**Kick-off: remote-controlled plush mouse for cats**

Our customer is a pet-goods brand that sells through large retail chains and reopens our price every year. It wants a plush mouse that an owner can drive across the floor from a chair, with a small hand remote. It is meant for indoor cats whose owners can't always get down and play. Plan for 100,000 sets a year. The set should leave our works at 4.50 dollars or less.

**The mouse**
- At most 90 mm long, 70 mm wide and 60 mm high over everything that sticks out.
- Soft cloth wherever a cat can reach from above, with no hard part showing.
- Forward and backward at 0.5 m/s or more on hard floors. The owner must be able to work it out of a corner without getting up.
- 0.4 hours of running before it needs power again.
- It must bear a 100 N pounce on its back and being held down while driven. Ears and tail must stay on under a 50 N pull.
- Hair and lint must not jam it. The cloth must come off for cleaning.

**The remote**
- At most 100 by 50 by 35 mm, worked by one thumb.
- It must command the mouse from 3 m. The mouse must stop within 0.5 s of the thumb letting go.

**Both**
- Under 100 g for the whole set with its batteries.
- Each must survive a 900 mm drop.
- Power comes from AAA cells (IEC LR03, up to 10.5 by 44.5 mm) or from a USB Type-C phone cable, as you see fit. Owners won't buy anything special. Children live in these homes too, so no battery may be reachable without a tool.

We are a toy maker that moulds plastic and sews plush. Our own toolroom builds only straight open-and-shut moulds; anything with side slides must be bought outside. Assembly is by hand at benches, with no time for glue to cure.

The designer's answer:

**What a cat and a price do to the design**

The hard case is the pounce. 100 N is some 300 times the weight of a 32 g mouse, and it can land over either end, so each axle has to bear all of it. Driving needs far less. Even with the whole weight on the driven tyres and a friction of 1, they slip at 0.31 N × 7.5 mm = 2.3 mN·m. The price pushes toward one motor, repeated pieces and moulds that we can build ourselves.

**Getting out of a corner with one motor**

Two motors, one to each rear wheel, would give real steering and would fit in 90 by 70 mm. They also need a second gear train, a second driver and more keys, and all of that adds cost.

I use one motor on a solid rear axle and let the front wheel steer itself. Its axle swivels about a king pin 5 mm to one side of the wheel. Running forward, rolling drag holds the axle against a straight stop. In reverse, drag swings it 25° to the other stop. With 35 mm between the axles, the mouse backs round a circle of 35 / tan 25° + 5 = 80 mm radius, then drives off straight in a new direction.

The front tyre must overcome the scrub of two rear tyres 28 mm apart. That takes roughly 14 / (14 + 35) = 29 % of the weight on the front wheel, so motor and circuit board sit ahead of the rear axle.

**27 to 1 under a 15 mm wheel**

A 6 by 14 mm coreless motor turns about 20,000 rpm under load. On 15 mm tyres, 27 to 1 gives 740 rpm and 0.58 m/s. Two stages of 5.2 would need a 47-tooth wheel at module 0.3. Its pitch radius of 7.05 mm, on an axle 7.5 mm above the floor, leaves no room for a case.

Three stages of 9 to 27 teeth keep the largest tip radius at 4.2 mm, which clears the case floor by 0.37 mm. The two middle gears are identical. At stall the axle gets 0.3 mN·m × 27 × 0.7, less 5 % for the current shunt, or 5.4 mN·m. That is over twice what slips the tyres.

The gears are moulded acetal, and the middle ones run on 0.8 mm steel pins. Motor, pins and axle lie in open seats in the chassis, and the case parts just above the pins. One moulding therefore sets every gear centre, and the cover only closes the seats. A foam pad under the cover keeps the motor from turning.

**Carrying the pounce past the gears**

A 1.2 mm ABS dome under the cloth takes the blow. Props inside it stand on the gear cover over the front wheel, and ribs stand on it over the rear axle, so the load goes down to the wheels.

Both axles are 2 mm steel. With 50 N on each rear tyre, 2.6 mm outside the middle of the case wall, bending is 130 N·mm / 0.785 mm³ = 166 MPa. A pounce on one side can put all 100 N on one rear tyre, and 260 N·mm / 0.785 mm³ = 331 MPa would bend an axle of low-carbon wire for good, since that yields at around 300 MPa. The rear axle is therefore boron steel, heat-treated like class 8.8 screws, which yields at 640 MPa.

The front axle spans 9.1 mm between its bush and the bar that it rolls under. With 100 N spread over the wheel's 4.6 mm hub it sees about 168 N·mm, or 214 MPa, and about 240 MPa when fully swung. Low-carbon wire bears that.

**A cloth skin that comes off**

Gluing plush to the dome needs curing time and ends washing. Instead a tricot band is caught in the hem stitch, turned under the dome's rim, hooked on six pegs and clamped by the chassis. Three screws release it. The panels are die-cut and sewn. Each felt ear ends in a pleat that passes through the neck seam. About 10 mm of felt enters there, and at 8 N/mm it holds 80 N before allowing for the stitches. The tail passes through the back seam and arches forward, which keeps the length down.

**Two kinds of power**

Two AAA cells weigh 23 g. In the mouse they would take the set from about 83 g to 104 g, over the limit. The mouse gets a 2.3 g lithium cell of 80 mAh, charged through a USB-C socket in the belly. At a steady 0.2 A, the motor's stall current, it lasts 0.08 / 0.2 = 0.4 h.

The remote keeps AAA cells, since weight matters less in the hand. A coin cell would make it thinner, but sags under 0.15 A pulses and is the worst battery to leave near a child.

**Light through the fur**

Radio would need no aiming, but costs more in parts and approvals. Infrared suits the price. The receiver must hide, so it looks up through a translucent dome and the cloth. The emitter gives 150 mW/sr, or 150 / 3² = 17 mW/m² at 3 m before the cloth takes its share. The controller stops the motor 0.2 s after the last code, and cuts it after 0.5 s above 0.13 A, when a paw holds the mouse.

**A remote shaped round its cells**

Two AAA cells side by side set the width and depth. Their pockets take the full 10.5 by 44.5 mm, with 3.3 mm left for the spring. The shell is a sitting cat, and the notch between its ears holds the emitter. Two separate buttons could be pressed together; one rocker can't close both switches. Each switch needs 2.5 N at 7.5 mm from the pivot, which is 3.4 N on an arrow at 5.5 mm. Ribs on the battery bay back the board under a hard press.

**Moulds, wire and dies**

At 100,000 sets a year, moulds pay for all the plastic pieces. Every one is shaped to open straight: the swivel bush is parted along its pin, and the battery bay's roof has windows through which the core forms the contact ramps. Axles are headed from wire with collars, so the axle's gear and the front wheel press on to a stop. The rear one is heat-treated after heading and knurling. Tyres are pressed rubber. Contacts are blanked from strip.

**Wires, building and service**

Only the motor and the lithium cell have flexible leads, with two-way and three-way plugs that can't be swapped. The remote has none, since two of its battery contacts are soldered into the board and the third only bridges the cells.

Motor, gears and rear axle are greased and go into the chassis from above, as does the front wheel, and the cover closes them in with two screws. Cell and board follow, then the dome in its sewn skin with three screws from below. In the remote, rocker and board go into the front shell, the rear shell closes over them, and cells and door come last. Only self-adhesive foam is glued, so nothing has to cure.

**Check against the brief**

- Mouse size: met, about 77 mm long, under 66 mm over the ears, 52 mm high at the tail (limits 90, 70 and 60).
- Remote size: met, 82 by 44 by about 28 mm over the rocker (limits 100, 50 and 35). One thumb works it.
- Mass: met, at about 83 g against 100 g, by adding up the pieces.
- Speed: forward met by calculation at 0.58 m/s against 0.5 m/s. The 0.55 m/s on a nearly flat cell is an estimate. That and reverse, with its scrub, are to be tested, with a lower gear ratio as the remedy.
- Leaving a corner: geometry met with room on the mouse's left. A wall close on that side blocks the tail, so steering the other way has to be worked out. Grip, and staying upright in the 80 mm curve, are to be tested.
- Running time: met by calculation, since the controller cuts anything above 0.13 A: 0.08 / 0.13 = 0.6 h against 0.4 h.
- Pounce: met by calculation for both axles, also when it lands on one side and all 100 N goes to one rear tyre: the rear axle then sees 331 MPa and yields at 640 MPa. The cover's ABS yields at around 45 MPa. The tip of the swivel's pin presses it with about 44 MPa, and the rear axle, in that pounce, with 111 N / 2.4 mm² = 46 MPa. Both seats need more area, and then that pounce and the mouldings are to be tested.
- Held down while driven: to be tested.
- 50 N pull, 900 mm drop, 3 m range through the cloth, stop in 0.5 s: to be tested.
- Soft from above: met, only plush, felt, cloth and cord show.
- Cloth removable: met, with three screws.
- Hair: to be tested. The gear case is closed but for close-fitting axle holes and a 2.6 mm hole for the motor leads. The front wheel's well is open, and hair can wind round that axle, which needs a guard beside its hub.
- Power and batteries behind a tool: met, with screws on both units.
- Price: not costed, so 4.50 dollars isn't shown; parts, moulds and labour must be added up. One motor, the self-steering wheel, infrared, repeated gears and slide-free moulds serve it.

Trade-offs I accept: the hem and skids clear the floor by only 1.5 mm, so deep carpet will stop the mouse. It always backs round to the same side, which still needs a remedy for corners, as above. The small gears have a contact ratio of 1.35, and about 1.12 with all play taken up, so they won't be silent.

design.py (build123d, millimetres) builds the pieces and their assembly, and ends with product, the parts list, where each made piece names the folder of its shop programs. Its other words: bodies: what moves as one, the first standing still; joins: how the copies of a body hold; joints: a tree, each at 0 in the pose drawn; stops: copies that meet at the end of a range; couples: gears, screws, belts and cables; followers: pushed along until they touch; rolls: how it runs on the floor; cables: drawn only; order: each copy with the way it comes from, and how far; show: about six seconds of the product at work; along: threaded on before the wire is fixed; in_place: wound, tied or threaded where it sits; yearly: how many are made in a year; spec: the ratings, loads, sizes and flows of such a product; turn: leaves its place by turning; drives: what moves each axis. Part 1 of 2:

FILE: design.py
"""Remote-controlled plush mouse cat toy: the mouse and its infrared hand remote."""
import functools
import math

from build123d import *


DRAFT, RIB_DRAFT = 1.0, 0.6
ADD, CUT, KEEP = Mode.ADD, Mode.SUBTRACT, Mode.INTERSECT

# ---- Plush. The nose points to -x. A row is: height, nose x, widest x, tail x, half width, fullness in front and behind.
HEM_Z, STITCH_Z, PLUSH, SEAM = 1.5, 4.8, 1.5, 6  # SEAM: the allowance at seams and hem
RING_T, RING_SQUEEZE, RING_TOP, RING_W, RING_EYE_D = 0.4, 0.25, 8, 2.4, 6  # a band of tricot, from the hem stitch to under the dome's rim
COAT = [(HEM_Z, -37.6, 10, 38.2, 22.9, 2, 3.3), (3, -38, 10, 38.7, 23.2, 2, 3.3), (STITCH_Z, -37.5, 10, 38.1, 22.3, 2, 3.25),
        (8, -35.8, 9, 38, 21.9, 2.05, 3.2), (12, -33.1, 8, 38, 21.4, 2.1, 3), (16.5, -29.9, 6, 38, 20.2, 2.15, 2.8),
        (20.5, -26.9, 5, 37.5, 18.6, 2.25, 2.5), (24.5, -22.9, 5, 35.2, 15.9, 2.3, 2.3), (27.5, -17.8, 6, 31.4, 12.6, 2.25, 2.15),
        (29.9, -11, 6.5, 25.2, 8.6, 2.1, 2.05), (31.3, -3.6, 7, 18, 5, 2, 2), (31.9, 3, 7, 11.2, 1.9, 2, 2)]
NECK_X = -15.0  # the seam between head and body panels; their pile is drawn as a smooth skin
EAR_H, FELT, FOLD_R, FOLD_ANGLE, FOLD_SPLAY, FOLD_FOOT, FOLD_K = 24.5, 1.0, 2.5, 80, 17, 2.0, 0.5
EAR_EDGE = [(0, 0), (1, 5.8), (4.8, 11.2), (11.5, 14.8), (18.2, 13.4), (23, 7.2), (EAR_H, 0)]  # height, half width of the flat felt
TAB_FOLD, TAB_L = 3, SEAM - 1  # the ear's tab: how much of each fold it takes in, and its length along the folds
EAR_ROOT, EAR_OUT, EAR_BACK, EAR_TURN = (-13.7, 9.3, 25), 37, 14, 6
THREAD_D, STITCH = 0.7, 2.2
EYE_SIZE, EYE_AT, NOSE_SIZE, NOSE_AT, PATCH_T, PATCH_PROUD = (7.2, 6), (-27.2, 6.3, 16.3), (4, 6.4), (-36, 0, 7.5), 1.0, 0.35
TAIL_D, KNOT_AT, KNOT_R, KNOT_TWIST = 2.5, (-0.8, 0, 43.2), 1.2, 32
TAIL = [(37.8, 20.8), (36.9, 29), (34.2, 37.4), (29.9, 45.2), (25.2, 49.4), (20.7, 50.8), (15.2, 50), (9.7, 47.5), (4.9, 45), (-0.6, 43.3), (-6.6, 43.1)]
TAIL_END, TAIL_FLAT = [(35.3, 12.5), (35.9, 16), TAIL[0], (37.8, 22.5)], (1, 2.4)  # pinched flat in the back seam and stitched across

# ---- Chassis and dome
WALL, BELLY_Z, FLOOR_Z, SUMP_Z, SUMP_FLOOR_Z = 1.2, 2.5, 3.7, 1.8, 2.9
CORNER, OUTER, RIB_FOOT = WALL / 2, 1.5 * WALL, WALL / 4  # radii inside and outside the corners of walls, and at the roots of ribs and bosses
RIM_Z = FLOOR_Z + RING_T * (1 - RING_SQUEEZE)
DOME = [(RIM_Z, -34.6, 9, 36, 20.2, 2, 3.2), (8, -32.6, 9, 35.7, 19.9, 2, 3.1), (12, -30.2, 9, 35.4, 19.4, 2, 3), (16, -27.4, 9, 35.1, 18.4, 2, 2.8),
        (19.5, -24.6, 9, 34.5, 16.9, 2, 2.5), (23, -21, 9, 32.8, 14.5, 2, 2.3), (26, -16, 8, 29.3, 11.3, 2, 2.1), (28.3, -9.8, 7, 23.7, 7.7, 2, 2),
        (29.7, -2.8, 7, 16.9, 4.4, 2, 2), (30.3, 3.4, 7, 10.7, 1.7, 2, 2)]
SMALL_SCREW, LARGE_SCREW = (1.7, 5, 3.2), (2, 6, 3.8)  # tapping screws: thread, length, head
PILOT, TIP_ROOM = 0.8, 0.6
DOME_SCREWS = [(-28.4, 0, 5.6), (29.6, 6.5, 13), (29.6, -6.5, 13)]  # x, y, height of the joint
DOME_PEGS = [(x, side * y) for x, y in ((-20, 12.2), (2, 17.3), (29.5, 13.7)) for side in (-1, 1)]  # through the belly ring into the chassis
EAR_WINDOW, TAIL_WINDOW = (-16.5, -12.6, 3.4, 11.4), (3.6, 10.5, 22)  # room in the dome for the ends that the seams catch; the tail's: width, foot, top
DOME_GATE, GATE_POCKET = DOME[-1][2], (2.4, 0.7, 30)  # x of the pin gate in the crown; its pocket: diameter of the floor, depth, slope
DISH_Y, DISH_Z, LAMP_HOLE = 3.8, BELLY_Z + 2, 2.0  # finger dish round the switch: half width, floor

# ---- Drive: three spur stages of 9 to 27 teeth in one plane
MODULE, PINION_TEETH, WHEEL_TEETH, SHIFT, BACKLASH = 0.3, 9, 27, 0.45, 0.08
DEPTHS = {PINION_TEETH: (0.87, 1.4), WHEEL_TEETH: (1.05, 1.2)}  # addendum and dedendum in modules; tip clearance 0.1; contact ratio 1.35, and 1.12 with all play taken up
CENTRES, STAGE = MODULE * (PINION_TEETH + WHEEL_TEETH) / 2, WHEEL_TEETH / PINION_TEETH
TYRE_D, TYRE_W, RIM_D, TRACK, TREADS = 15.0, 3.0, 12.0, 28.0, 24
AXLE_X, AXLE_Z, AXLE_D, AXLE_CHAMFER, COLLAR = 18.0, TYRE_D / 2, 2.0, 0.3, (2.9, 0.75)  # collar: diameter, length
HUB_FLOOR, GEAR_SEAT_D = 0.8, 2.3  # the axle bottoms in both wheels; its gear passes over the wheels' knurls
AXLE_L = TRACK + TYRE_W - 2 * HUB_FLOOR
MOTOR_X, MOTOR_Y, MOTOR_D, MOTOR_L, SHAFT_D, SHAFT_L = AXLE_X - 3 * CENTRES, 5.6, 6.0, 14.0, 0.8, 4.0
PAD, PAD_T, PAD_Y, PAD_SQUEEZE = (5, 5, 0.5), 2.0, -1.1, 0.32  # length, width, corner radius
PAD_Z = AXLE_Z + MOTOR_D / 2 + PAD_T * (1 - PAD_SQUEEZE)
GEAR_W, GEAR_L, PINION_L, PINION_FLOOR, HUB_D, PIN_D, PIN_L, PIN_OUT = 1.5, 5.9, 2.5, 0.6, 3.4, 0.8, 10.0, 1.5
THRUST, GATE_R, GATE_DIMPLE = (2.6, 0.3), 2.4, (1.2, 0.2)  # the boss that a compound gear runs on and the recess of its gate: diameter, height
GEARS = [(AXLE_X - 2 * CENTRES, 9.4), (AXLE_X - CENTRES, 5.4)]  # x of the pin, y of the wheel's outer face
AXLE_GEAR_Y, AXLE_GEAR_L, AXLE_HUB_D = 1.4, 3.0, 4.2
RUN, GEAR_RUN, AXLE_RUN, SEAT_PLAY, END_PLAY = 0.15, 0.05, 0.08, 0.02, 0.15  # bores and seats that set the gears' centres are sized by ground steel
PRESS, STRETCH = 0.02, 0.5  # hubs, which sit on knurls; tyres
CASE, CASE_TOP, CRADLES = (-2.7, 25.2, -12, 12), 13.3, (-5.4, 2.4)
SPLIT_Z = AXLE_Z + PIN_D / 2 + 0.05  # the case parts above the pins, so the chassis alone sets all centres
CASE_SCREWS, CASE_PEGS, PEG_D, LID_Z = [(-7, 0), (27.2, 0)], [(22.9, 7), (-23.2, -6.4)], 1.5, 8.8

# ---- Front wheel. Its axle turns with it: one end in a swivel bush, the other rolls along a slot's roof to the trailing stop
ROLLER_D, ROLLER_W, ROLLER_RIM, ROLLER_HUB = 8.0, 3.0, 6.0, (3.8, 4.6)
KING_X, KING_Y, FRONT_Z, SWING = AXLE_X - 35, -5.0, ROLLER_D / 2, 25
FRONT_AXLE_L, FRONT_REACH, SLOT_ROOF = 12.0, 10.6, FRONT_Z + AXLE_D / 2 + 0.05
BUSH_D, BUSH_Z, KING_PIN_D, SKID_Z = 3.6, (2.55, 6), 1.8, 1.5
WELL, NECK_HALF, NECK_RIB = (-25, -11.4, -8.2, 7.8), 4.0, 1.8
PROPS = [(KING_X - 1.2, KING_Y - 0.8), (KING_X - 3.8, 4.4)]
SKID = (KING_X - 6.8, KING_X + 3.4, KING_Y - 2.9, WELL[3] - 0.8)

# ---- Receiver board and cell
RX_Z, RX_T, RX_BOX, RX_CORNER, RX_SHOULDER = 14.9, 0.8, (-16, 10, -10.5, 13.3), 3.0, (4.5, 5.8)
RX_POSTS = [(-13.7, 0), (7.5, 8), (7.5, -8)]
RX_SWITCH, RX_USB, RX_LAMP, RX_EYE, RX_CELL_PLUG, RX_MOTOR_PLUG = (-7.3, -7.2), (-9, 8.8), (-4.9, 8.8), (-3.5, 0), (7, 0), (1.8, -7.6)
LENS_WAY = 1  # upright, the receiver faces +x; it is bent over backward, so that its lens looks up
SLIDE_BODY, SLIDE_KNOB, SLIDE_TRAVEL, SLIDE_PITCH, SLIDE_LUGS = (8.6, 4.3, 4.7), (2, 8), 2.0, 2.0, 8.2
USB_BODY, USB_MOUTH, USB_TONGUE, USB_PINS, USB_LEGS = (8.94, 3.26, 13), (8.34, 2.56, 6.2), (6.69, 0.7), (2, 1.6), (4.8, 4.3)  # USB Type-C receptacle, upright
USB_HOLE, USB_PROPS = 0.7, [(RX_USB[0], RX_USB[1] + side * 3.9) for side in (-1, 1)]
LAMP_D, LAMP_FLANGE, LAMP_L = 3.0, 3.8, 5.2  # T-1 lamp
PLUG_PITCH, SOCKET_H, PLUG_H, LEAD_PITCH, LEAD_D = 1.25, 4.2, 5.2, 2.54, 0.6
LIPO, LIPO_X, TAPE_T = (12.5, 19, 6.2), 17.65, 0.5  # cell 601217, as packed with its protection board
POCKET_L, POCKET_TOP = LIPO[1] + 1.6, CASE_TOP + 2.5

# ---- Remote, in its own frame: ear tips at x = 0, the seam at z = 0, the face up
OUTLINE = [(4.4, 0), (4.5, 3.5), (4.7, 6.6), (5.1, 8.8), (5.7, 10.7), (6.5, 12.4), (7.5, 13.8), (8.7, 15), (10.2, 16), (12.3, 17), (15.3, 18), (19.5, 18.8),
           (25, 19.6), (33, 20.7), (43, 21.7), (53, 22), (62, 21.6), (69, 20.6), (74.2, 18.6), (77.6, 15.2), (80.4, 9.6), (81.7, 4.6), (82, 0)]
CAT_EAR = {3: (4.5, 9), 4: (2.7, 11), 5: (0.9, 12.8), 6: (0, 14.3), 7: (0.9, 15.8), 8: (3.2, 16.5), 9: (7, 17.2), 10: (12.5, 18), 11: (18.5, 18.7)}  # the outline's points that the ear draws out
LEVELS = [(0, 1), (0.09, 0.97), (0.17, 0.89), (0.25, 0.73), (0.32, 0.52), (0.39, 0.28), (0.46, 0.09), (0.54, 0.01), (0.63, 0), (0.72, 0), (0.81, 0), (0.89, 0), (0.95, 0), (0.985, 0), (0.997, 0)]  # share of the depth, share of the ear
TILT, CROWN_X = 5, 42  # the back slopes, so the remote lies head down
FACE = dict(depth=8.4, slope=0, full=(2.35, 2.6, 3), flat=(0, 0), side=1)
BACK = dict(depth=13, slope=math.tan(math.radians(TILT)), full=(3.8, 2.05, 2.2), flat=(0.42, 0.25), side=-1)  # below the flanks
SHELL, DOOR_T, RIM, REBATE, LIP_H, LIP_GAP = 1.65, 1.35, 1.42, 1.25, 1.0, 0.15  # RIM: how much thicker the wall is at the seam
GROOVE = (0.6, 0.25)  # width, depth
FLANK_LINE = [(30.4, 20.4, 0), (30.7, 19.7, 2.4), (31.7, 17.6, 4.8), (33.9, 13.4, 6.8), (36, 10.4, 7.6), (38.4, 9.2, 7.9), (45, 8.9, 7.9), (53, 8.6, 8), (61, 8.5, 7.8),
              (66.5, 8.5, 7.3), (70.2, 9.4, 6.7), (73.6, 11.9, 5.5), (76.2, 14.2, 3.4), (77.6, 15.2, 0)]
FLANK_BACK_LINE = [(30.4, 20.4, 0), (30.8, 20.3, -4), (32.8, 20.2, -8.4), (37, 19.6, -11.6), (45, 19.9, -12.8), (55, 19.9, -12.8), (64, 19.1, -11.8), (71.5, 17.6, -9), (76, 15.9, -4.8), (77.6, 15.2, 0)]
BROW_LINE = [(22.1, -19.2, 0), (22.1, -18.8, 1.9), (21.2, -18.2, 3.1), (17, -16.8, 3.8), (12, -14.4, 4), (9, -11.6, 4), (6.9, -7, 3.7), (6.1, -1.8, 3.5), (6.1, 1.4, 3.5), (6.2, 4.2, 3.5)]
PATCH_LINE = [(5.6, 4.6, 3), (7.5, 3.1, 4.4), (10.1, 2.2, 5.4), (14.8, 2.1, 6.7), (19, 3.9, 7.3), (21.1, 6.8, 7.4), (21.1, 10.5, 7), (19.6, 14, 5.7), (17.4, 17.2, 3.2), (16.4, 18.4, 0)]
NAPE_LINE = [(22.1, -19.2, 0), (21.5, -19.1, -3.1), (19.5, -18.4, -6), (16, -16.4, -7.2), (11.5, -12, -7), (8.6, -6, -6.6), (8.1, 0, -6.6), (8.6, 6, -6.6), (11.3, 12.4, -6.6), (14.8, 16.6, -4.8), (16.4, 18.4, 0)]  # behind the head
CAT_EYE, CAT_EYE_D, CAT_NOSE, CAT_NOSE_SIZE = (17.9, 8, 7), 3.5, (22.9, 0, 7.8), (4.6, 6)
WHISKERS, WHISKER_SIZE, RELIEF = [((23.5, 6.9, 7.6), 88), ((27.2, 5.8, 7.9), 59)], (5.6, 1.1), 0.5  # middle, angle from x
ROCKER_X, ROCKER_L, ROCKER_W, ROCKER_DIP, ROCKER_RISE, ROCK = 43.2, 27.0, 11.0, 8.7, 0.9, 5
ARROW_X, ARROW_SIZE, WINDOW = 5.5, (5.4, 6.2), (28, 11.4)
LED_X, LED_D, LED_FLANGE, LED_L, LED_PADS_X = 9.8, 5.0, 5.8, 8.6, 12.0  # T-1 3/4 lamp

# ---- Inside the remote
TX_Z, TX_T, TX_X, TX_HALF, TX_NECK = 0.9, 1.0, (10, 73.2), 13, (19, 7.2)
TX_TOP = TX_Z + TX_T
TX_SCREWS, TX_SWITCH_X, TX_DISH, TX_DISH_Z = [(22.5, 0), (61, 0)], 16.4, (5.2, 11), -9.6
KEY_X, KEY_BODY, KEY_H, KEY_TRAVEL, KEY_PRELOAD, STUB_D, STUB_END = 7.5, (6, 6, 3.5), 5.0, 1.0, 0.3, 3.2, 8.0
PIVOT_Z = TX_TOP + (STUB_D + RUN) / 2  # the skirt meets the board only under overload
KEY_POST_Z = TX_TOP + KEY_H - KEY_PRELOAD  # both keys press on the rocker, and hold it level
BACKING_HALF, BACKING_GAP = 7.0, 0.1  # ribs behind the keys and the pivot
SHELL_SCREWS, JOINT_Z = [(14.5, 10.5), (14.5, -10.5), (76.5, 0)], -1.4
AAA_D, AAA_L, POCKET_W, CELL_Y = 10.3, 44.3, 10.9, 9.0  # IEC LR03
SPRING_L, SPRING_FREE, SPRING_D, SPRING_WIRE = 3.5, 5.5, 5.5, 0.5
BAY_X, ROOF_Z, ROOF_TOP, CONTACT_T, CONTACT_H, CONTACT_W, CONTACT_GAP = 22.4, -2.1, -1.0, 0.4, 8.0, 7.5, 0.1
CONTACT_X, LEG, LEG_PITCH, LEG_HOLE = BAY_X + 2 * CONTACT_T + AAA_L + SPRING_L, (1, TX_T + 1), 4.5, 1.3  # two contacts stand on the board, and reach through the bay's roof
BAY_END, BAY_HALF, CELL_Z = CONTACT_X + CONTACT_GAP, CELL_Y + POCKET_W / 2, ROOF_Z - POCKET_W / 2 + 0.2
SPINE_HALF, SPINE_Z, KEEPER_H, SLIT, BARB = 2.5, -11.0, 2.5, CONTACT_T + 0.04, (0.25, 0.6, 1.6, 3.6)  # barb: height, start, crest from and to
DOOR, DOOR_GAP, DOOR_SCREW, DOOR_TAB_W = (BAY_X - 0.7, BAY_END + 0.7, BAY_HALF + 0.7), 0.15, (64, 0, -12), 4.0
GUTTER, BAY_OUTER = 0.5, 1.5  # radii where the bay's walls meet the back, and outside its corners, which keeps 1 mm of wall round the bridge's square seat
EAR_POCKET, EAR_POCKET_DEPTH = (6, 13.9), {1: 1.3, -1: -2.8}  # in the face and in the back
ROOF_WINDOWS, ROOF_WINDOW_W = {-1: SPRING_FREE + 1.2, 1: 2}, CONTACT_W + 0.8  # their lengths, for the contact with its spring and without
RAMP_Z, RAMP_ANGLE = CELL_Z + 1, 5  # it leads both contacts in as the shells close
REMOTE = Pos(-102.9, 66.3, BACK["depth"] * math.cos(math.radians(TILT)) * LEVELS[-1][0]) * Rot(0, 0, -3.5) * Rot(0, -TILT, 0)


# ---- Features that many pieces share

def grown(height, draft):
    return abs(height) * math.tan(math.radians(draft))


def drafted(face, root, tip, draft, mode):
    """Extrudes a face from the height of its root toward its tip, narrowing."""
    up = Vector(0, 0, abs(tip - root))
    upright = Solid.extrude_taper(face, up, draft) if draft else Solid.extrude(face, up)
    add(Pos(0, 0, root) * (upright if tip > root else upright.mirror(Plane.XY)), mode=mode)


def rib(x0, x1, y0, y1, root, tip, draft=RIB_DRAFT, mode=ADD):
    """A block that has these sizes at its tip, and is wider at its root by the draft."""
    g = grown(tip - root, draft)
    drafted(Face.make_rect(x1 - x0 + 2 * g, abs(y1 - y0) + 2 * g).moved(Pos((x0 + x1) / 2, (y0 + y1) / 2)), root, tip, draft, mode)


def boss(x, y, d, root, tip, draft=RIB_DRAFT, mode=ADD):
    """A round boss, or with CUT a cored hole, of diameter d at its tip."""
    drafted(Face(Wire.make_circle(d / 2 + grown(tip - root, draft))).moved(Pos(x, y)), root, tip, draft, mode)


def rod(start, way, d, length, mode=ADD):
    extrude(Face(Wire.make_circle(d / 2, Plane(start, z_dir=way))), amount=length, mode=mode)


def lead_in(x, y, d, mouth, way, size=0.3):
    """The chamfer at the mouth of a hole that runs along z, way being 1 or -1."""
    boss(x, y, d - 0.1, mouth, mouth + way * (size + 0.05), 45, CUT)


def pilot_hole(x, y, screw, mouth, end):
    boss(x, y, PILOT * screw[0] - grown(end - mouth, RIB_DRAFT), mouth, end, mode=CUT)
    lead_in(x, y, PILOT * screw[0], mouth, math.copysign(1, end - mouth), 0.2)


def corners(piece, hollow=True):
    """The sharp edges of a piece as built so far: its inside corners, or else its outside ones."""
    sides = {}
    for face in piece.faces():
        for edge in face.edges():
            sides.setdefault(edge, []).append(face.normal_at(edge @ 0.5))
    sharp = [(edge, ways[0] - ways[1]) for edge, ways in sides.items() if ways[0].dot(ways[-1]) < 0.9]
    return ShapeList(edge for edge, aside in sharp if piece.part.is_inside(edge @ 0.5 + aside * 0.02) == hollow)


def upright(edge):
    return abs((edge % 0.5).Z) > 0.9


def footed_boss(x, y, d, root, tip):
    """An upright boss with a fillet round its root."""
    with BuildPart(mode=Mode.PRIVATE) as post:
        boss(x, y, d, root, tip)
        rod((x, y, root), (0, 0, -1), 2 * d, WALL)
        fillet(corners(post), RIB_FOOT)
        split(bisect_by=Plane.XY.offset(root))
    add(post.part)


def ring(half, height, like=None):
    """A smooth closed outline through half its points and their mirror images; like: the outline whose spacing it keeps."""
    whole = lambda h: (h + [(x, -y) for x, y in h[-2:0:-1]])[len(h) - 1:] + h[:-1]
    spots, run = whole(like or half), [0]
    for a, b in zip(spots, spots[1:] + spots[:1]):
        run.append(run[-1] + math.dist(a, b))
    return Wire([Edge.make_spline([Vector(x, y, height(x)) for x, y in whole(half)], periodic=True, parameters=run)])


def on_skin(skin, near):
    """The plane that touches a skin nearest to a point, its z pointing outward."""
    face = max(skin.faces(), key=lambda f: (f.geom_type != GeomType.PLANE, f.area))
    at = face.closest_points(Vertex(*near))[0]
    out = face.normal_at(at)
    return Plane(at, x_dir=Vector(0, 1, 0).cross(out), z_dir=out)


# ---- Mouse: plush

def plan_points(row):
    z, nose, wide, tail, half, front, rear = row
    points = []
    for k in range(15):
        end, n = (nose, front) if k < 7 else (tail, rear)
        c, s = abs(math.cos(k * math.pi / 14)), abs(math.sin(k * math.pi / 14))
        r = (c ** n + s ** n) ** (-1 / n)
        points.append((wide + (end - wide) * r * c, round(half * r * s, 6)))
    return points


def plan(row, z=None):
    return ring(plan_points(row), lambda x: row[0] if z is None else z, plan_points(COAT[3]))


def inside(rows, wall):
    """The rows of the room that a wall leaves inside a hump."""
    z0, nose0, wide0, tail0, half0 = rows[0][:5]
    up, fore, aft = 1 - wall / (rows[-1][0] - z0), 1 - 1.15 * wall / (wide0 - nose0), 1 - wall / (tail0 - wide0)
    return [(z0 + (z - z0) * up, wide + (nose - wide) * fore, wide, wide + (tail - wide) * aft, half * (1 - wall / half0), *full) for z, nose, wide, tail, half, *full in rows]


def halved(rows):
    """The rows with a smooth one between each two."""
    beyond = lambda a, b, c: [3 * u - 3 * v + w for u, v, w in zip(a, b, c)]
    more, out = [beyond(*rows[:3]), *rows, beyond(*rows[:-4:-1])], [rows[0]]
    for four in zip(more, more[1:], more[2:], more[3:]):
        out += [[(9 * (b + c) - a - d) / 16 for a, b, c, d in zip(*four)], four[2]]
    return out


def hump(rows):
    return Solid.make_loft([plan(row) for row in halved(rows)])


@functools.cache
def coat():
    return hump(COAT)


def panel(x0, x1, side):
    with BuildPart() as piece:  # as it lies on the dome; it is cut flat with SEAM all round, and those turned-in edges aren't drawn
        add(coat())
        add(hump(inside(COAT, PLUSH)), mode=CUT)
        rib(x0, x1, 0, side * 30, 0, 40, 0, KEEP)
    return piece.part


def make_head_panel_left():
    return panel(-45, NECK_X, -1)


def make_head_panel_right():
    with BuildPart() as piece:
        add(mirror(make_head_panel_left(), Plane.XZ, mode=Mode.PRIVATE))
    return piece.part


def make_body_panel_left():
    return panel(NECK_X, 45, -1)


def make_body_panel_right():
    with BuildPart() as piece:
        add(mirror(make_body_panel_left(), Plane.XZ, mode=Mode.PRIVATE))
    return piece.part


def ring_opening():
    """The belly ring's inner edge, with an eye round each of the dome's pegs."""
    with BuildSketch() as opening:
        add(Face(plan(inside(DOME, RING_W)[0], 0)))
        with Locations(*DOME_PEGS):
            Circle(RING_EYE_D / 2, mode=CUT)
    return opening.face()


def ring_cup(wall, foot):
    """The room inside the hem, less a wall, from this height to the top of the belly ring."""
    stitch, above = inside(COAT, PLUSH + wall)[2:4]
    return Solid.make_loft([plan(stitch, foot), plan(stitch, STITCH_Z), plan(above, RING_TOP)], ruled=True)


def make_belly_ring():
    """Its upright edge is caught in the hem stitch. The other is turned under the dome's rim, hooked on the pegs and squeezed by the chassis."""
    room, opening = ring_cup(RING_T, FLOOR_Z + RING_T), ring_opening()
    with BuildPart() as piece:
        add(ring_cup(0, FLOOR_Z))
        add(room, mode=CUT)
        drafted(opening, BELLY_Z, RING_TOP, 0, CUT)
        for x, y in DOME_PEGS:
            rod((x, y, FLOOR_Z), (0, 0, 1), PEG_D, RING_T, CUT)
    return piece.part


def fold_frame():
    """Origin at the foot of the ear's right fold, y along the fold, x toward the flap."""
    return Pos(FOLD_FOOT, 0) * Rot(0, 0, -FOLD_SPLAY)


def ear_round():
    return Face(ring(EAR_EDGE, lambda x: 0)).rotate(Axis.Z, 90)


def ear_tab():
    """The foot of the pleat. It goes through the neck seam with both folds, and is pinched flat and stitched across there"""
    half = [(fold_frame() * Pos(corner)).position for corner in ((0, -TAB_L), (TAB_FOLD, -TAB_L), (TAB_FOLD, TAB_L))]
    with BuildSketch() as tab:
        Polygon(*[(p.X, p.Y) for p in half], *[(-p.X, p.Y) for p in half[::-1]], align=None)
    return tab.face()


FOLD_L = math.radians(FOLD_ANGLE) * (FOLD_R + FOLD_K * FELT)


def make_ear():
    """A round of needled polyester felt (400 N on 50 mm) whose two edges are folded forward, along creases that meet in the seam."""
    blank = fold_frame().inverse() * ear_round()
    folded = lambda share: fold_frame() * Pos(0, 0, FELT + FOLD_R) * Rot(0, -FOLD_ANGLE * share, 0) * Pos(0, 0, -FELT - FOLD_R) * Pos(-FOLD_L * share, 0)

    def section(x, with_tab):
        edge, tip = sorted(v.Y for v in blank.intersect(Edge.make_line((x, -40), (x, 40))).vertices())
        foot = -TAB_L if with_tab else edge
        return folded(x / FOLD_L) * Wire.make_polygon([(x, foot, 0), (x, tip, 0), (x, tip, FELT), (x, foot, FELT)])

    with BuildPart() as flap:
        add(Solid.make_loft([section(TAB_FOLD * k / 6, True) for k in range(7)]))
        add(Solid.make_loft([section(TAB_FOLD + (FOLD_L - TAB_FOLD) * k / 3, False) for k in range(4)]))
        extrude(folded(1) * blank.split(Plane.YZ.offset(FOLD_L)), amount=FELT, dir=Plane(folded(1)).z_dir)
    with BuildPart() as piece:
        extrude(ear_round(), amount=FELT, dir=(0, 0, 1))
        extrude(ear_tab(), amount=FELT, dir=(0, 0, 1))
        split(bisect_by=Plane(fold_frame() * Plane.YZ.location), keep=Keep.BOTTOM)
        split(bisect_by=Plane.YZ, keep=Keep.TOP)
        add(flap.part)
        mirror(about=Plane.YZ)
    return piece.part


def ear_place(side):
    upright = Location(Plane((0, 0, 0), x_dir=(0, -1, 0), z_dir=(-1, 0, 0)))
    return Pos(EAR_ROOT[0], side * EAR_ROOT[1], EAR_ROOT[2]) * Rot(-side * EAR_OUT, EAR_BACK, -side * EAR_TURN) * upright


def make_eye():
    with BuildPart() as piece:
        with BuildSketch():
            Ellipse(EYE_SIZE[0] / 2, EYE_SIZE[1] / 2)
        extrude(amount=PATCH_T)
    return piece.part


def make_nose():
    with BuildPart() as piece:
        with BuildSketch():
            Ellipse(NOSE_SIZE[0] / 2, NOSE_SIZE[1] / 2)
        extrude(amount=PATCH_T)
    return piece.part


def patch_place(near):
    spot = on_skin(coat(), near).offset(PATCH_PROUD - PATCH_T)
    return Location(Plane(spot.origin, x_dir=spot.z_dir.cross(Vector(0, 0, 1)).cross(spot.z_dir), z_dir=spot.z_dir))


def make_hem_thread():
    # The top stitch round the hem, which goes through the plush and the belly ring at each stitch; the under thread is left out
    seam = plan(COAT[2]).edge()
    count, reach, dip = round(seam.length / STITCH), STITCH / 2 + 0.2, THREAD_D / 6
    with BuildPart() as stitch:
        with BuildSketch(Plane.XZ):
            with BuildLine():
                ThreePointArc((dip, -reach), (THREAD_D / 2, 0), (dip, reach))
                Polyline((dip, reach), (0, reach), (0, -reach), (dip, -reach))
            make_face()
        revolve(axis=Axis.Z)
        rod((0, 0, reach - 0.45), (1, 0, 0), THREAD_D / 3, PLUSH + RING_T + 0.1)
    ends = [seam @ (k / count) for k in range(count)]
    with BuildPart() as piece:
        with Locations(*[Plane((a + b) / 2, x_dir=(b - a).cross(Vector(0, 0, 1)), z_dir=b - a) for a, b in zip(ends, ends[1:] + ends[:1])]):
            add(stitch.part)
    return piece.part


def make_tail():
    with BuildPart() as piece:
        with BuildLine():
            line = Spline(*[(x, 0, z) for x, z in TAIL])
        with BuildSketch(Plane(line @ 0, z_dir=line % 0)):
            Circle(TAIL_D / 2)
        sweep()
        end = Edge.make_spline([Vector(x, 0, z) for x, z in TAIL_END])
        with BuildSketch(Plane(end @ 0, x_dir=(0, 1, 0), z_dir=end % 0)):
            RectangleRounded(*TAIL_FLAT, 0.4)
        sweep(path=end)
        for turn in (-1, 1):  # the two turns of the knot
            with Locations(Pos(KNOT_AT) * Pos(turn * 1.2, 0, 0) * Rot(20 * turn, 0, 0) * Rot(0, 90 - KNOT_TWIST, 0)):
                Torus(KNOT_R, 1 + 0.1 * turn)
    return piece.part


# ---- Mouse: chassis, gear cover and dome

def case_insides(root):
    """Gear pedestals, motor cradles and motor stops, from a floor or roof to where the case parts."""
    for x, y in GEARS:
        rib(x - 1.3, x + 1.3, y + THRUST[1] + END_PLAY, min(y + PIN_OUT + 0.7, CASE[3] - 0.5), root, SPLIT_Z)
        rib(x - 1.3, x + 1.3, y + PIN_OUT - PIN_L - 0.8, y - GEAR_L - END_PLAY, root, SPLIT_Z)
    for y in CRADLES + (MOTOR_Y + END_PLAY + WALL / 2, MOTOR_Y - MOTOR_L - END_PLAY - WALL / 2):
        rib(CASE[0] + 0.5, MOTOR_X + (MOTOR_D / 2 + WALL if y in CRADLES else MOTOR_D / 2 - 0.4), y - WALL / 2, y + WALL / 2, root, SPLIT_Z)


def pin_seats():
    """Each seat is x, first y, length, diameter."""
    return [(x, y + PIN_OUT - PIN_L - 0.1, PIN_L + 0.2, PIN_D + SEAT_PLAY) for x, y in GEARS]


def shared_seats():
    """Axle, motor, its shaft and its leads, which stand above the chassis into the cover."""
    return [(AXLE_X, CASE[2] - 0.3, CASE[3] - CASE[2] + 0.6, AXLE_D + AXLE_RUN), (MOTOR_X, MOTOR_Y - MOTOR_L, MOTOR_L, MOTOR_D + SEAT_PLAY),
            (MOTOR_X, MOTOR_Y - 0.2, 1.8, 2), (MOTOR_X, CASE[2] - 0.3, MOTOR_Y - MOTOR_L - CASE[2] + 0.5, 2.6)]


def open_seat(x, y, length, d, lead=0.3):
    """A U-shaped seat in the chassis, with a lead-in at its mouth."""
    side = [(d / 2, AXLE_Z), (d / 2, SPLIT_Z - lead), (d / 2 + lead, SPLIT_Z), (d / 2 + lead, SPLIT_Z + 1)]
    corners = [(x + u, y, z) for u, z in side] + [(x - u, y, z) for u, z in side[::-1]]
    outline = [Edge.make_line(a, b) for a, b in zip(corners, corners[1:])] + [Edge.make_three_point_arc(corners[-1], (x, y, AXLE_Z - d / 2), corners[0])]
    extrude(Face(Wire(outline)), amount=length, dir=(0, 1, 0), mode=CUT)


def swung(angle, reach):
    return KING_X - reach * math.sin(math.radians(angle)), KING_Y + reach * math.cos(math.radians(angle))


def roller_window():
    with BuildSketch() as window:
        with Locations((KING_X, KING_Y)):
            Circle(-KING_Y + ROLLER_HUB[1] / 2 + 1.2)
            Circle(-KING_Y - ROLLER_HUB[1] / 2 - COLLAR[1] - 0.2, mode=CUT)
        Polygon((KING_X - 6.9, KING_Y + 0.8), (KING_X + 4.5, KING_Y + 0.8), (KING_X + 4.5, WELL[3]), (KING_X - 6.9, WELL[3]), align=None, mode=KEEP)
    return window.face()


def axle_sweep():
    """The fan in which the front axle swings; its two straight sides are the stops, and its arc sets the end play."""
    with BuildSketch() as fan:
        Polygon((KING_X, KING_Y), swung(0, FRONT_REACH + 1), swung(SWING, FRONT_REACH + 1), align=None)
        offset(amount=AXLE_D / 2 + 0.02)
        with Locations((KING_X, KING_Y)):
            Circle(FRONT_REACH + END_PLAY, mode=KEEP)
    return fan.face()


def belly_openings():
    """Wheel wells, the switch in its finger dish, and the holes of the charge socket, its lamp and the dome's pegs."""
    for side in (-1, 1):
        rib(AXLE_X - 7.2, AXLE_X + 7.2, side * (CASE[3] + 0.1), side * (TRACK / 2 + TYRE_W / 2 + 0.6), 0, FLOOR_Z + CORNER, 0, CUT)
    half = (SLIDE_KNOB[0] + SLIDE_TRAVEL) / 2 + 0.5
    rib(RX_SWITCH[0] - half, RX_SWITCH[0] + half, RX_SWITCH[1] - 1.5, RX_SWITCH[1] + 1.5, 0, DISH_Z + WALL + 0.5, 0, CUT)
    socket = Pos(*RX_USB) * Rot(0, 0, 90) * slot(USB_BODY[0] + 0.5, USB_BODY[1] + 0.5)
    drafted(socket, 0, FLOOR_Z + CORNER, 0, CUT)
    for x, y, d in [(*RX_LAMP, LAMP_HOLE)] + [(x, y, PEG_D + 0.3) for x, y in DOME_PEGS]:
        rod((x, y, 0), (0, 0, 1), d, FLOOR_Z, CUT)
        lead_in(x, y, d, FLOOR_Z, -1)
    drafted(roller_window(), 0, FRONT_Z + 1, 0, CUT)


SUMP = (GEARS[0][0] - 3.8, AXLE_X + 3.2, -3, CASE[3] - WALL - grown(FLOOR_Z - SUMP_FLOOR_Z, RIB_DRAFT))
DISH = (WELL[1] + 0.4, CASE[0] - 0.4, RX_SWITCH[1] - DISH_Y, RX_SWITCH[1] + DISH_Y)


def make_chassis():
    x0, x1, y0, y1 = CASE
    dish_top = DISH_Z + WALL
    with BuildPart() as piece:
        extrude(Face(plan(DOME[0], BELLY_Z)), amount=FLOOR_Z - BELLY_Z, dir=(0, 0, 1))
        rib(x0, x1, y0, y1, FLOOR_Z, SPLIT_Z)
        rib(*WELL, FLOOR_Z, LID_Z)
        rib(WELL[1] - 0.8, x0 + 0.8, y0 - grown(SPLIT_Z - dish_top, RIB_DRAFT), DISH[3] + WALL, FLOOR_Z, dish_top)
        fillet([e for e in corners(piece, hollow=False).filter_by(upright) if e.bounding_box().min.Z < FLOOR_Z + 0.1], OUTER)
        fillet(corners(piece), CORNER)
        rib(SUMP[0] - 1, SUMP[1] + 1, SUMP[2] - 1, SUMP[3] + 1, BELLY_Z, SUMP_Z, 10)
        rib(*SKID, BELLY_Z, SKID_Z, 10)
        rib(x0 + WALL, x1 - WALL, y0 + WALL, y1 - WALL, SPLIT_Z, FLOOR_Z, mode=CUT)
        rib(*SUMP, SPLIT_Z, SUMP_FLOOR_Z, mode=CUT)
        rib(WELL[0] + 1, WELL[1] - 1, WELL[2] + 1, WELL[3] - 1, LID_Z, FLOOR_Z, mode=CUT)
        rib(WELL[0] + 0.5, WELL[1] - 0.5, 2.4, WELL[3] - 0.7, FLOOR_Z, SLOT_ROOF - RUN, 0)
        rib(*DISH, BELLY_Z, DISH_Z, 5, CUT)
        fillet(corners(piece), CORNER)
        case_insides(SUMP_FLOOR_Z)
        fillet(corners(piece), RIB_FOOT)
        for seat in pin_seats() + shared_seats():
            open_seat(*seat)
        drafted(axle_sweep(), FRONT_Z - AXLE_D / 2 - RUN, SLOT_ROOF, 0, CUT)
        rod((KING_X, KING_Y, BUSH_Z[0] - RUN), (0, 0, 1), BUSH_D + 2 * RUN, 2, CUT)
        rib(x1 - 0.5, CASE_SCREWS[1][0] - 1, -WALL / 2, WALL / 2, FLOOR_Z, AXLE_Z - 0.3)
        for x, y in CASE_SCREWS:
            footed_boss(x, y, 2.1 * SMALL_SCREW[0], FLOOR_Z, LID_Z)
            pilot_hole(x, y, SMALL_SCREW, LID_Z, FLOOR_Z)
        for (x, y), z in zip(CASE_PEGS, (SPLIT_Z, LID_Z)):
            boss(x, y, 2.6, FLOOR_Z, z)
            boss(x, y, PEG_D, z, z + WALL, 0)
        for x, y, z in DOME_SCREWS:
            footed_boss(x, y, SMALL_SCREW[2] + 2.4, FLOOR_Z, z)
            boss(x, y, SMALL_SCREW[2] + 0.4, BELLY_Z, z - WALL, mode=CUT)
            rod((x, y, z - WALL), (0, 0, 1), SMALL_SCREW[0] + 0.3, WALL, CUT)
        belly_openings()
    return piece.part


def make_gear_cover():
    x0, x1, y0, y1 = CASE
    roof, lid_top, g = CASE_TOP - WALL, LID_Z + WALL, grown(CASE_TOP - SPLIT_Z, RIB_DRAFT)
    with BuildPart() as piece:
        rib(x0 + g, x1 - g, y0 + g, y1 - g, SPLIT_Z, CASE_TOP)
        rib(*WELL, LID_Z, lid_top, 0)  # lid of the front wheel well, on a neck with two ribs
        fillet(piece.edges().filter_by(upright), OUTER)
        rib(KING_X - 2, x0 + 0.5, -NECK_HALF, NECK_HALF, LID_Z, CASE_TOP)
        rib(KING_X - 3, x0 + g - grown(CASE_TOP - lid_top, RIB_DRAFT), NECK_RIB - NECK_HALF, NECK_HALF - NECK_RIB, CASE_TOP, lid_top, mode=CUT)
        boss(*CASE_SCREWS[1], SMALL_SCREW[2] + 2.4, LID_Z, CASE_TOP)
        boss(KING_X, KING_Y, KING_PIN_D + 2.1, LID_Z, BUSH_Z[1] + 0.3)
        rib(KING_X - 5.8, KING_X + 2, 3.5, 4.7, LID_Z, SLOT_ROOF)  # the axle's free end rolls under it
        for x, y in RX_POSTS:
            boss(x, y, 2.6, CASE_TOP if x > x0 else lid_top, RX_Z)
        fillet(corners(piece), RIB_FOOT)
        rib(x0 + WALL, x1 - WALL, y0 + WALL, y1 - WALL, SPLIT_Z, roof, mode=CUT)
        fillet(corners(piece), CORNER)
        case_insides(roof)
        fillet(corners(piece), RIB_FOOT)
        for side in (-1, 1):  # the cell's pocket
            x, y = LIPO_X + side * (LIPO[0] / 2 + 0.2), side * POCKET_L / 2
            rib(min(x, x + side), max(x, x + side), -4, 4, CASE_TOP, POCKET_TOP, 0)
            rib(LIPO_X - 4, LIPO_X + 4, y, y + side * WALL, CASE_TOP, POCKET_TOP, 0)
        fillet(corners(piece).filter_by_position(Axis.X, x0, x1 - RIB_FOOT), RIB_FOOT)
        for x, y, length, d in shared_seats():
            rod((x, y, AXLE_Z), (0, 1, 0), d, length, CUT)
        rod((KING_X, KING_Y, FRONT_Z), (0, 0, 1), KING_PIN_D + RUN, LID_Z - FRONT_Z, CUT)
        lead_in(KING_X, KING_Y, KING_PIN_D + RUN, BUSH_Z[1] + 0.3, 1)
        rib(MOTOR_X - PAD[0] / 2, MOTOR_X + PAD[0] / 2, PAD_Y - PAD[1] / 2, PAD_Y + PAD[1] / 2, roof, PAD_Z, 0)
        boss(*CASE_SCREWS[1], SMALL_SCREW[2] + 0.4, CASE_TOP, lid_top, mode=CUT)
        for x, y in CASE_SCREWS:
            rod((x, y, LID_Z), (0, 0, 1), SMALL_SCREW[0] + 0.3, WALL, CUT)
        boss(*CASE_PEGS[0], 3.8, roof, SPLIT_Z)
        for (x, y), z in zip(CASE_PEGS, (SPLIT_Z, LID_Z)):
            rod((x, y, z), (0, 0, 1), PEG_D + RUN, 2.8, CUT)
            lead_in(x, y, PEG_D + RUN, z, 1)
        for x, y in RX_POSTS:
            boss(x, y, PEG_D, RX_Z, RX_Z + RX_T + 1.2, 0)
    return piece.part


def make_dome():
    crown, (pocket_d, depth, slope) = DOME[-1][0], GATE_POCKET
    with BuildPart() as posts:
        for x, y, z in DOME_SCREWS:
            boss(x, y, 2.1 * SMALL_SCREW[0], DOME[-1][0], z)
            pilot_hole(x, y, SMALL_SCREW, z, z + SMALL_SCREW[1] - WALL + TIP_ROOM)
        for x, y in PROPS:  # props that lead a pounce straight down to both axles
            boss(x, y, 2.6, DOME[-1][0], LID_Z + WALL)
        for side in (-1, 1):
            rib(AXLE_X - 3, AXLE_X + 3, side * (POCKET_L / 2 + 0.2), side * (POCKET_L / 2 + 0.2 + WALL), DOME[-1][0], POCKET_TOP)
        for x, y in USB_PROPS:  # they back the charge socket
            boss(x, y, 1.8, DOME[-1][0], RX_Z + RX_T + RUN)
        for x, y in DOME_PEGS:
            boss(x, y, 3, DOME[4][0], RIM_Z)
        for x, y in RX_POSTS:  # tubes that hold the board down on its pegs
            boss(x, y, 3.5, DOME[-1][0], RX_Z + RX_T + RUN)
            boss(x, y, PEG_D + RUN, RX_Z + RX_T + RUN, RX_Z + 7.5, mode=CUT)
            lead_in(x, y, PEG_D + 0.2, RX_Z + RX_T + RUN, 1)
        boss(DOME_GATE, 0, pocket_d + WALL, crown, crown - depth - WALL, slope)  # keeps the wall even under the gate's pocket
        add(hump(inside(DOME, WALL / 2)), mode=KEEP)
    with BuildPart() as piece:
        add(hump(DOME))
        add(hump(inside(DOME, WALL)), mode=CUT)
        add(posts.part)
        boss(DOME_GATE, 0, pocket_d, crown + 0.1, crown - depth, slope, CUT)  # the gate's vestige stays below the crown, clear of the plush
        for x, y in DOME_PEGS:
            boss(x, y, PEG_D, RIM_Z, BELLY_Z + 0.2, 0)
        for side in (-1, 1):
            rib(*EAR_WINDOW[:2], side * EAR_WINDOW[2], side * EAR_WINDOW[3], DOME[3][0], DOME[-1][0], 0, CUT)
        rib(DOME[5][3] - 1.5, DOME[0][3] + 1, -TAIL_WINDOW[0] / 2, TAIL_WINDOW[0] / 2, *TAIL_WINDOW[1:], 0, CUT)
    return piece.part


# ---- Mouse: drive

def teeth(count, shift):
    """An involute gear's face with 20 degrees of pressure angle and one tooth on +x."""
    pitch, alpha = MODULE * count / 2, math.radians(20)
    base, tip, root = pitch * math.cos(alpha), pitch + MODULE * (DEPTHS[count][0] + shift), pitch - MODULE * (DEPTHS[count][1] - shift)
    involute = lambda a: math.tan(a) - a
    half = lambda r: (MODULE * (math.pi / 2 + 2 * shift * math.tan(alpha)) - BACKLASH / 2) / (2 * pitch) + involute(alpha) - involute(math.acos(min(base / r, 1)))
    at = lambda r, a: Vector(r * math.cos(a), r * math.sin(a))
    edges, step, start = [], 2 * math.pi / count, max(base, root)
    radii = (start, (start + tip) / 2, tip)
    for k in range(count):
        a = k * step
        edges += [Edge.make_line(at(root, a - half(start)), at(start, a - half(start))),
                  Edge.make_three_point_arc(*(at(r, a - half(r)) for r in radii)),
                  Edge.make_line(at(tip, a - half(tip)), at(tip, a + half(tip))),
                  Edge.make_three_point_arc(*(at(r, a + half(r)) for r in radii[::-1])),
                  Edge.make_line(at(start, a + half(start)), at(root, a + half(start))),
                  Edge.make_line(at(root, a + half(start)), at(root, a + step - half(start)))]
    return Face(Wire(edges))


def make_pinion():
    """Pressed on until the shaft bottoms in it."""
    with BuildPart() as piece:
        extrude(teeth(PINION_TEETH, SHIFT), amount=PINION_L)
        rod((0, 0, PINION_FLOOR), (0, 0, 1), SHAFT_D - PRESS, PINION_L, CUT)
        lead_in(0, 0, SHAFT_D - PRESS, PINION_L, -1, 0.15)
    return piece.part


def make_compound_gear():
    with BuildPart() as piece:
        extrude(teeth(WHEEL_TEETH, -SHIFT), amount=GEAR_W)
        extrude(teeth(PINION_TEETH, SHIFT), amount=GEAR_L)
        boss(0, 0, HUB_D + 0.1, GEAR_W, GEAR_L - PINION_L, DRAFT)
        boss(0, 0, THRUST[0], 0, -THRUST[1], 10)
        boss(GATE_R, 0, GATE_DIMPLE[0], 0, GATE_DIMPLE[1], 10, CUT)
        rod((0, 0, -THRUST[1]), (0, 0, 1), PIN_D + GEAR_RUN, GEAR_L + THRUST[1], CUT)
        lead_in(0, 0, PIN_D + GEAR_RUN, -THRUST[1], 1, 0.2)
    return piece.part


def make_axle_gear():
    with BuildPart() as piece:
        extrude(teeth(WHEEL_TEETH, -SHIFT), amount=GEAR_W)
        boss(0, 0, AXLE_HUB_D, GEAR_W, AXLE_GEAR_L, DRAFT)
        rod((0, 0, 0), (0, 0, 1), GEAR_SEAT_D - PRESS, AXLE_GEAR_L, CUT)
        lead_in(0, 0, GEAR_SEAT_D - PRESS, AXLE_GEAR_L, -1, 0.15)
    return piece.part


def round_bar(d, length, edge):
    with BuildPart() as piece:
        with BuildSketch():
            Circle(d / 2)
        extrude(amount=length)
        chamfer(piece.edges().filter_by(GeomType.CIRCLE), edge)
    return piece.part


GEAR_SEAT, FRONT_COLLAR = AXLE_L / 2 - AXLE_GEAR_Y, KING_Y + FRONT_REACH + ROLLER_HUB[1] / 2  # along their axles


def axle_profile(length, collar, seat=None):
    """Radius and height of an axle's corners. It has a collar for a hub to stop on, and before that a raised seat if one is given."""
    r, c, raised = AXLE_D / 2, AXLE_CHAMFER, GEAR_SEAT_D / 2
    before = [(r, seat - 0.1), (raised, seat + 0.2), (raised, collar)] if seat else [(r, collar)]
    return [(0, 0), (r - c, 0), (r, c), *before, (COLLAR[0] / 2, collar), (COLLAR[0] / 2, collar + COLLAR[1]), (r, collar + COLLAR[1]), (r, length - c), (r - c, length), (0, length)]


REAR_AXLE, FRONT_AXLE = axle_profile(AXLE_L, GEAR_SEAT + AXLE_GEAR_L, GEAR_SEAT), axle_profile(FRONT_AXLE_L, FRONT_COLLAR)


def axle(profile):
    with BuildPart() as piece:  # knurled under each hub, and drawn smooth
        with BuildSketch(Plane.XZ):
            Polygon(*profile, align=None)
        revolve(axis=Axis.Z)
    return piece.part


def make_rear_axle():
    return axle(REAR_AXLE)


def make_gear_pin():
    return round_bar(PIN_D, PIN_L, 0.1)


WHEEL_HUB_L = TRACK / 2 + TYRE_W / 2 - CASE[3] - END_PLAY


def make_drive_wheel():
    """z = 0 is the outer face. The hub points inward; its blind bore and the axle's length set the end play."""
    with BuildPart() as piece:
        with BuildSketch(Plane.XZ):
            bore, hub, rim = (AXLE_D - PRESS) / 2, AXLE_HUB_D / 2, RIM_D / 2
            Polygon((0, 0), (rim, 0), (rim, TYRE_W - 0.3), (rim - 0.3, TYRE_W), (rim - 1.1, TYRE_W), (rim - 1.2, WALL), (hub + 0.1, WALL),
                    (hub, WHEEL_HUB_L), (bore + 0.3, WHEEL_HUB_L), (bore, WHEEL_HUB_L - 0.3), (bore, HUB_FLOOR), (0, HUB_FLOOR), align=None)
        revolve(axis=Axis.Z)
    return piece.part


def make_tyre():
    with BuildPart() as piece:
        with BuildSketch():
            Circle(TYRE_D / 2)
            Circle((RIM_D - STRETCH) / 2, mode=CUT)  # stretched onto the rim
            with PolarLocations(TYRE_D / 2 + 0.1, TREADS, 180 / TREADS):
                Circle(0.35, mode=CUT)
        extrude(amount=TYRE_W)
    return piece.part

def make_front_wheel():
    with BuildPart() as piece:
        with BuildSketch(Plane.XZ):
            bore, hub, rim, w, l = (AXLE_D - PRESS) / 2, ROLLER_HUB[0] / 2, ROLLER_RIM / 2, ROLLER_W / 2, ROLLER_HUB[1] / 2
            half = [(bore, l - 0.2), (bore + 0.2, l), (hub, l), (hub + 0.05, w), (rim - 0.3, w), (rim, w - 0.3)]
            Polygon(*[(r, -z) for r, z in half], *half[::-1], align=None)
        revolve(axis=Axis.Z)
    return piece.part


def make_front_tyre():
    """Stretched onto the wheel. Its grip turns the mouse against the scrub of the two rear tyres."""
    with BuildPart() as piece:
        with BuildSketch():
            Circle(ROLLER_D / 2)
            Circle((ROLLER_RIM - STRETCH) / 2, mode=CUT)
        extrude(amount=ROLLER_W)
    return piece.part


def make_front_axle():
    return axle(FRONT_AXLE)


def make_swivel_bush():
    """Origin where the king pin's axis meets the front axle's."""
    with BuildPart() as piece:
        with BuildSketch(Plane.XZ):
            foot, shoulder, top, barrel, pin = BUSH_Z[0] - FRONT_Z, BUSH_Z[1] - FRONT_Z, LID_Z - FRONT_Z - 0.05, BUSH_D / 2, KING_PIN_D / 2
            Polygon((0, foot), (barrel - 0.2, foot), (barrel, foot + 0.2), (barrel, shoulder), (pin, shoulder), (pin, top - 0.3), (pin - 0.3, top), (0, top), align=None)
        revolve(axis=Axis.Z)
        rod((0, -BUSH_D, 0), (0, 1, 0), AXLE_D + RUN, 2 * BUSH_D, CUT)
    return piece.part


def make_motor_pad():
    """Squeezed between gear cover and motor, it keeps the motor from turning in its cradles."""
    with BuildPart() as piece:
        with BuildSketch():
            RectangleRounded(*PAD)
        extrude(amount=PAD_T)
    return piece.part


def make_motor_case():
    with BuildPart() as piece:
        rod((0, 0, 0), (0, 0, -1), MOTOR_D, MOTOR_L)
        rod((0, 0, 0), (0, 0, -1), SHAFT_D + 0.04, MOTOR_L - 3, CUT)
    return piece.part


def make_motor_shaft():
    with BuildPart() as piece:
        rod((0, 0, SHAFT_L), (0, 0, -1), SHAFT_D, SHAFT_L + MOTOR_L - 3.05)
    return piece.part


def tapping_screw(d, length, head):
    with BuildPart() as piece:
        with BuildSketch(Plane.XZ):
            h = 0.83 * d
            Polygon((0, -length), (0.1 * d, -length), (d / 2, 0.8 * d - length), (d / 2, 0), (head / 2, 0), (head / 2, 0.55 * h), (0.34 * head, h), (0, h), align=None)
        revolve(axis=Axis.Z)
        with BuildSketch(Plane.XY.offset(h)):
            Rectangle(d, 0.22 * d)
            Rectangle(0.22 * d, d)
        extrude(amount=-0.5 * h, mode=CUT)
    return piece.part


def make_small_screw():
    return tapping_screw(*SMALL_SCREW)


def make_large_screw():
    return tapping_screw(*LARGE_SCREW)


# ---- Electrics, each with its origin on the face of its board; but for the emitter

def in_row(count, pitch):
    return [(k - (count - 1) / 2) * pitch for k in range(count)]


def pins(spots, d, length):
    for x, y in spots:
        rod((x, y, 0), (0, 0, length), d, abs(length))


def switch_holes(x, y, across):
    return [(x + u * (not across), y + u * across, d) for us, d in ((in_row(3, SLIDE_PITCH), 0.8), (in_row(2, SLIDE_LUGS), 1.5)) for u in us]


def bare_board(outline, thickness, holes):
    with BuildPart() as piece:
        with BuildSketch():
            Polygon(*outline, align=None)
            for x, y, d in holes:
                with Locations((x, y)):
                    Circle(d / 2, mode=CUT)
        extrude(amount=thickness)
    return piece.part


def receiver_outline():
    x0, x1, y0, y1 = RX_BOX
    return [(x0 + RX_CORNER, y0), (x1, y0), (x1, y1), (x0 + RX_SHOULDER[0], y1), (x0, y1 - RX_SHOULDER[1]), (x0, y0 + RX_CORNER)]


def usb_pins():
    """From the socket's middle: CC1, VBUS and GND in one row, the same turned round in the other, then the shell's four legs."""
    return [(side * USB_PINS[1] / 2, side * u) for side in (-1, 1) for u in in_row(3, USB_PINS[0])] + [(v, u) for v in in_row(2, USB_LEGS[1]) for u in in_row(2, USB_LEGS[0])]


def make_receiver_board():
    holes = [(x, y, PEG_D + 0.2) for x, y in RX_POSTS] + switch_holes(*RX_SWITCH, False)
    holes += [(RX_USB[0] + x, RX_USB[1] + y, USB_HOLE) for x, y in usb_pins()]
    holes += [(RX_LAMP[0], RX_LAMP[1] + u, 0.9) for u in in_row(2, LEAD_PITCH)] + [(RX_EYE[0], RX_EYE[1] + u, 0.9) for u in in_row(3, LEAD_PITCH)]
    holes += [(RX_CELL_PLUG[0], RX_CELL_PLUG[1] + u, 0.5) for u in in_row(3, PLUG_PITCH)] + [(RX_MOTOR_PLUG[0] + u, RX_MOTOR_PLUG[1], 0.5) for u in in_row(2, PLUG_PITCH)]
    return bare_board(receiver_outline(), RX_T, holes)


def remote_outline():
    half = [(TX_X[0], TX_NECK[1]), TX_NECK, (TX_NECK[0] + TX_HALF - TX_NECK[1], TX_HALF), (TX_X[1], TX_HALF)]
    return [(x, -y) for x, y in half] + half[::-1]


def make_remote_board():
    holes = [(x, y, SMALL_SCREW[0] + 0.3) for x, y in TX_SCREWS] + switch_holes(TX_SWITCH_X, 0, True) + [(LED_PADS_X, u, 0.9) for u in in_row(2, LEAD_PITCH)]
    holes += [(CONTACT_X - CONTACT_T / 2, side * CELL_Y + u, LEG_HOLE) for side in (-1, 1) for u in in_row(2, LEG_PITCH)]
    return bare_board(remote_outline(), TX_T, holes)


def make_slide_switch():
    l, w, h = SLIDE_BODY
    half = (SLIDE_KNOB[0] + SLIDE_TRAVEL) / 2
    with BuildPart() as piece:
        rib(-l / 2, l / 2, -w / 2, w / 2, 0, -h, 0)
        rib(-half - 1, half + 1, -1.3, 1.3, -h + 0.5, -h + 2.5, 0, CUT)
        rib(-half, half, -1.05, 1.05, -h, -h + 0.5, 0, CUT)
        pins([(u, 0) for u in in_row(3, SLIDE_PITCH) + in_row(2, SLIDE_LUGS - 0.2)], 0.55, 2.2)
    return piece.part


def make_switch_knob():
    side, reach = SLIDE_KNOB[0] / 2, SLIDE_BODY[2] + SLIDE_KNOB[1]
    with BuildPart() as piece:
        rib(-side, side, -side, side, -reach, -SLIDE_BODY[2] + 0.55, 0)
        rib(-side - 1, side + 1, -1.25, 1.25, -SLIDE_BODY[2] + 0.55, -SLIDE_BODY[2] + 2.45, 0)
    return piece.part


def make_charge_socket():
    """USB Type-C, for a phone's charging cable."""
    shell, mouth, h = slot(*USB_BODY[:2]).rotate(Axis.Z, 90), slot(*USB_MOUTH[:2]).rotate(Axis.Z, 90), USB_BODY[2]
    with BuildPart() as piece:  # its shell, tongue and pins, without the contacts
        drafted(shell, 0, -h, 0, ADD)
        drafted(mouth, -h, USB_MOUTH[2] - h, 0, CUT)
        rib(-USB_TONGUE[1] / 2, USB_TONGUE[1] / 2, -USB_TONGUE[0] / 2, USB_TONGUE[0] / 2, USB_MOUTH[2] - h, 1.5 - h, 0)
        rib(-USB_LEGS[1] / 2 - 0.3, USB_LEGS[1] / 2 + 0.3, -USB_LEGS[0] / 2 - 0.5, USB_LEGS[0] / 2 + 0.5, 0, -1, 0)
        pins(usb_pins(), 0.5, 1.6)
    return piece.part


def make_charge_lamp():
    """On long leads, with its tip right over the belly's hole beside the socket."""
    flange = FLOOR_Z + LAMP_L - RX_Z
    with BuildPart() as piece:
        rod((0, 0, flange), (0, 0, -1), LAMP_D, LAMP_L)
        fillet(piece.faces().sort_by(Axis.Z)[0].edges(), LAMP_D / 2 - 0.05)
        rod((0, 0, flange), (0, 0, -1), LAMP_FLANGE, 1)
        for y in in_row(2, LEAD_PITCH):
            rib(-0.25, 0.25, y - 0.25, y + 0.25, flange, RX_T + 1, 0)
    return piece.part


def make_infrared_receiver():
    """On long leads that are bent over away from the lens, which then looks up through the dome."""
    back = lambda a, b: sorted((-LENS_WAY * a, -LENS_WAY * b))
    with BuildPart() as piece:
        for y in in_row(3, LEAD_PITCH):
            rib(-0.2, 0.2, y - 0.2, y + 0.2, -2, 7, 0)
            rib(*back(0, 1.2), y - 0.2, y + 0.2, 6.6, 7, 0)
        rib(*back(1, 7.9), -2.9, 2.9, 5.6, 8.4, 0)
        with Locations((-LENS_WAY * 5, 0, 8.3)):
            Sphere(2)
    return piece.part


def wire_socket(ways):
    half = (ways - 1) * PLUG_PITCH / 2 + 1.5
    with BuildPart() as piece:
        rib(-half, half, -1.15, 2.05, 0, SOCKET_H, 0)
        rib(-half + 0.5, half - 0.5, -0.7, 1.6, 1.2, SOCKET_H, 0, CUT)
        rib(-0.5, 0.5, 1.6, 2.05, 2.5, SOCKET_H, 0, CUT)  # keyway
        pins([(u, 0) for u in in_row(ways, PLUG_PITCH)], 0.35, -2)
    return piece.part


def wire_plug(ways):
    half = (ways - 1) * PLUG_PITCH / 2 + 1 + PRESS  # a friction lock
    with BuildPart() as piece:
        rib(-half, half, -0.7, 1.6, 1.2, PLUG_H, 0)
        rib(-0.45, 0.45, 1.6, 2, 2.6, PLUG_H, 0)
    return piece.part


def make_motor_socket():
    return wire_socket(2)


def make_motor_plug():
    return wire_plug(2)


def make_cell_socket():
    return wire_socket(3)


def make_cell_plug():
    return wire_plug(3)


def make_lithium_cell():
    with BuildPart() as piece:
        with BuildSketch():
            Rectangle(*LIPO[:2])
        extrude(amount=LIPO[2])
        fillet(piece.edges().filter_by(Axis.Y), 1)
    return piece.part


TAPE = (LIPO[0] - 2, LIPO[1] - 2, 1)  # width, length, corner radius


def make_foam_tape():
    with BuildPart() as piece:
        with BuildSketch():
            RectangleRounded(*TAPE)
        extrude(amount=TAPE_T)
    return piece.part
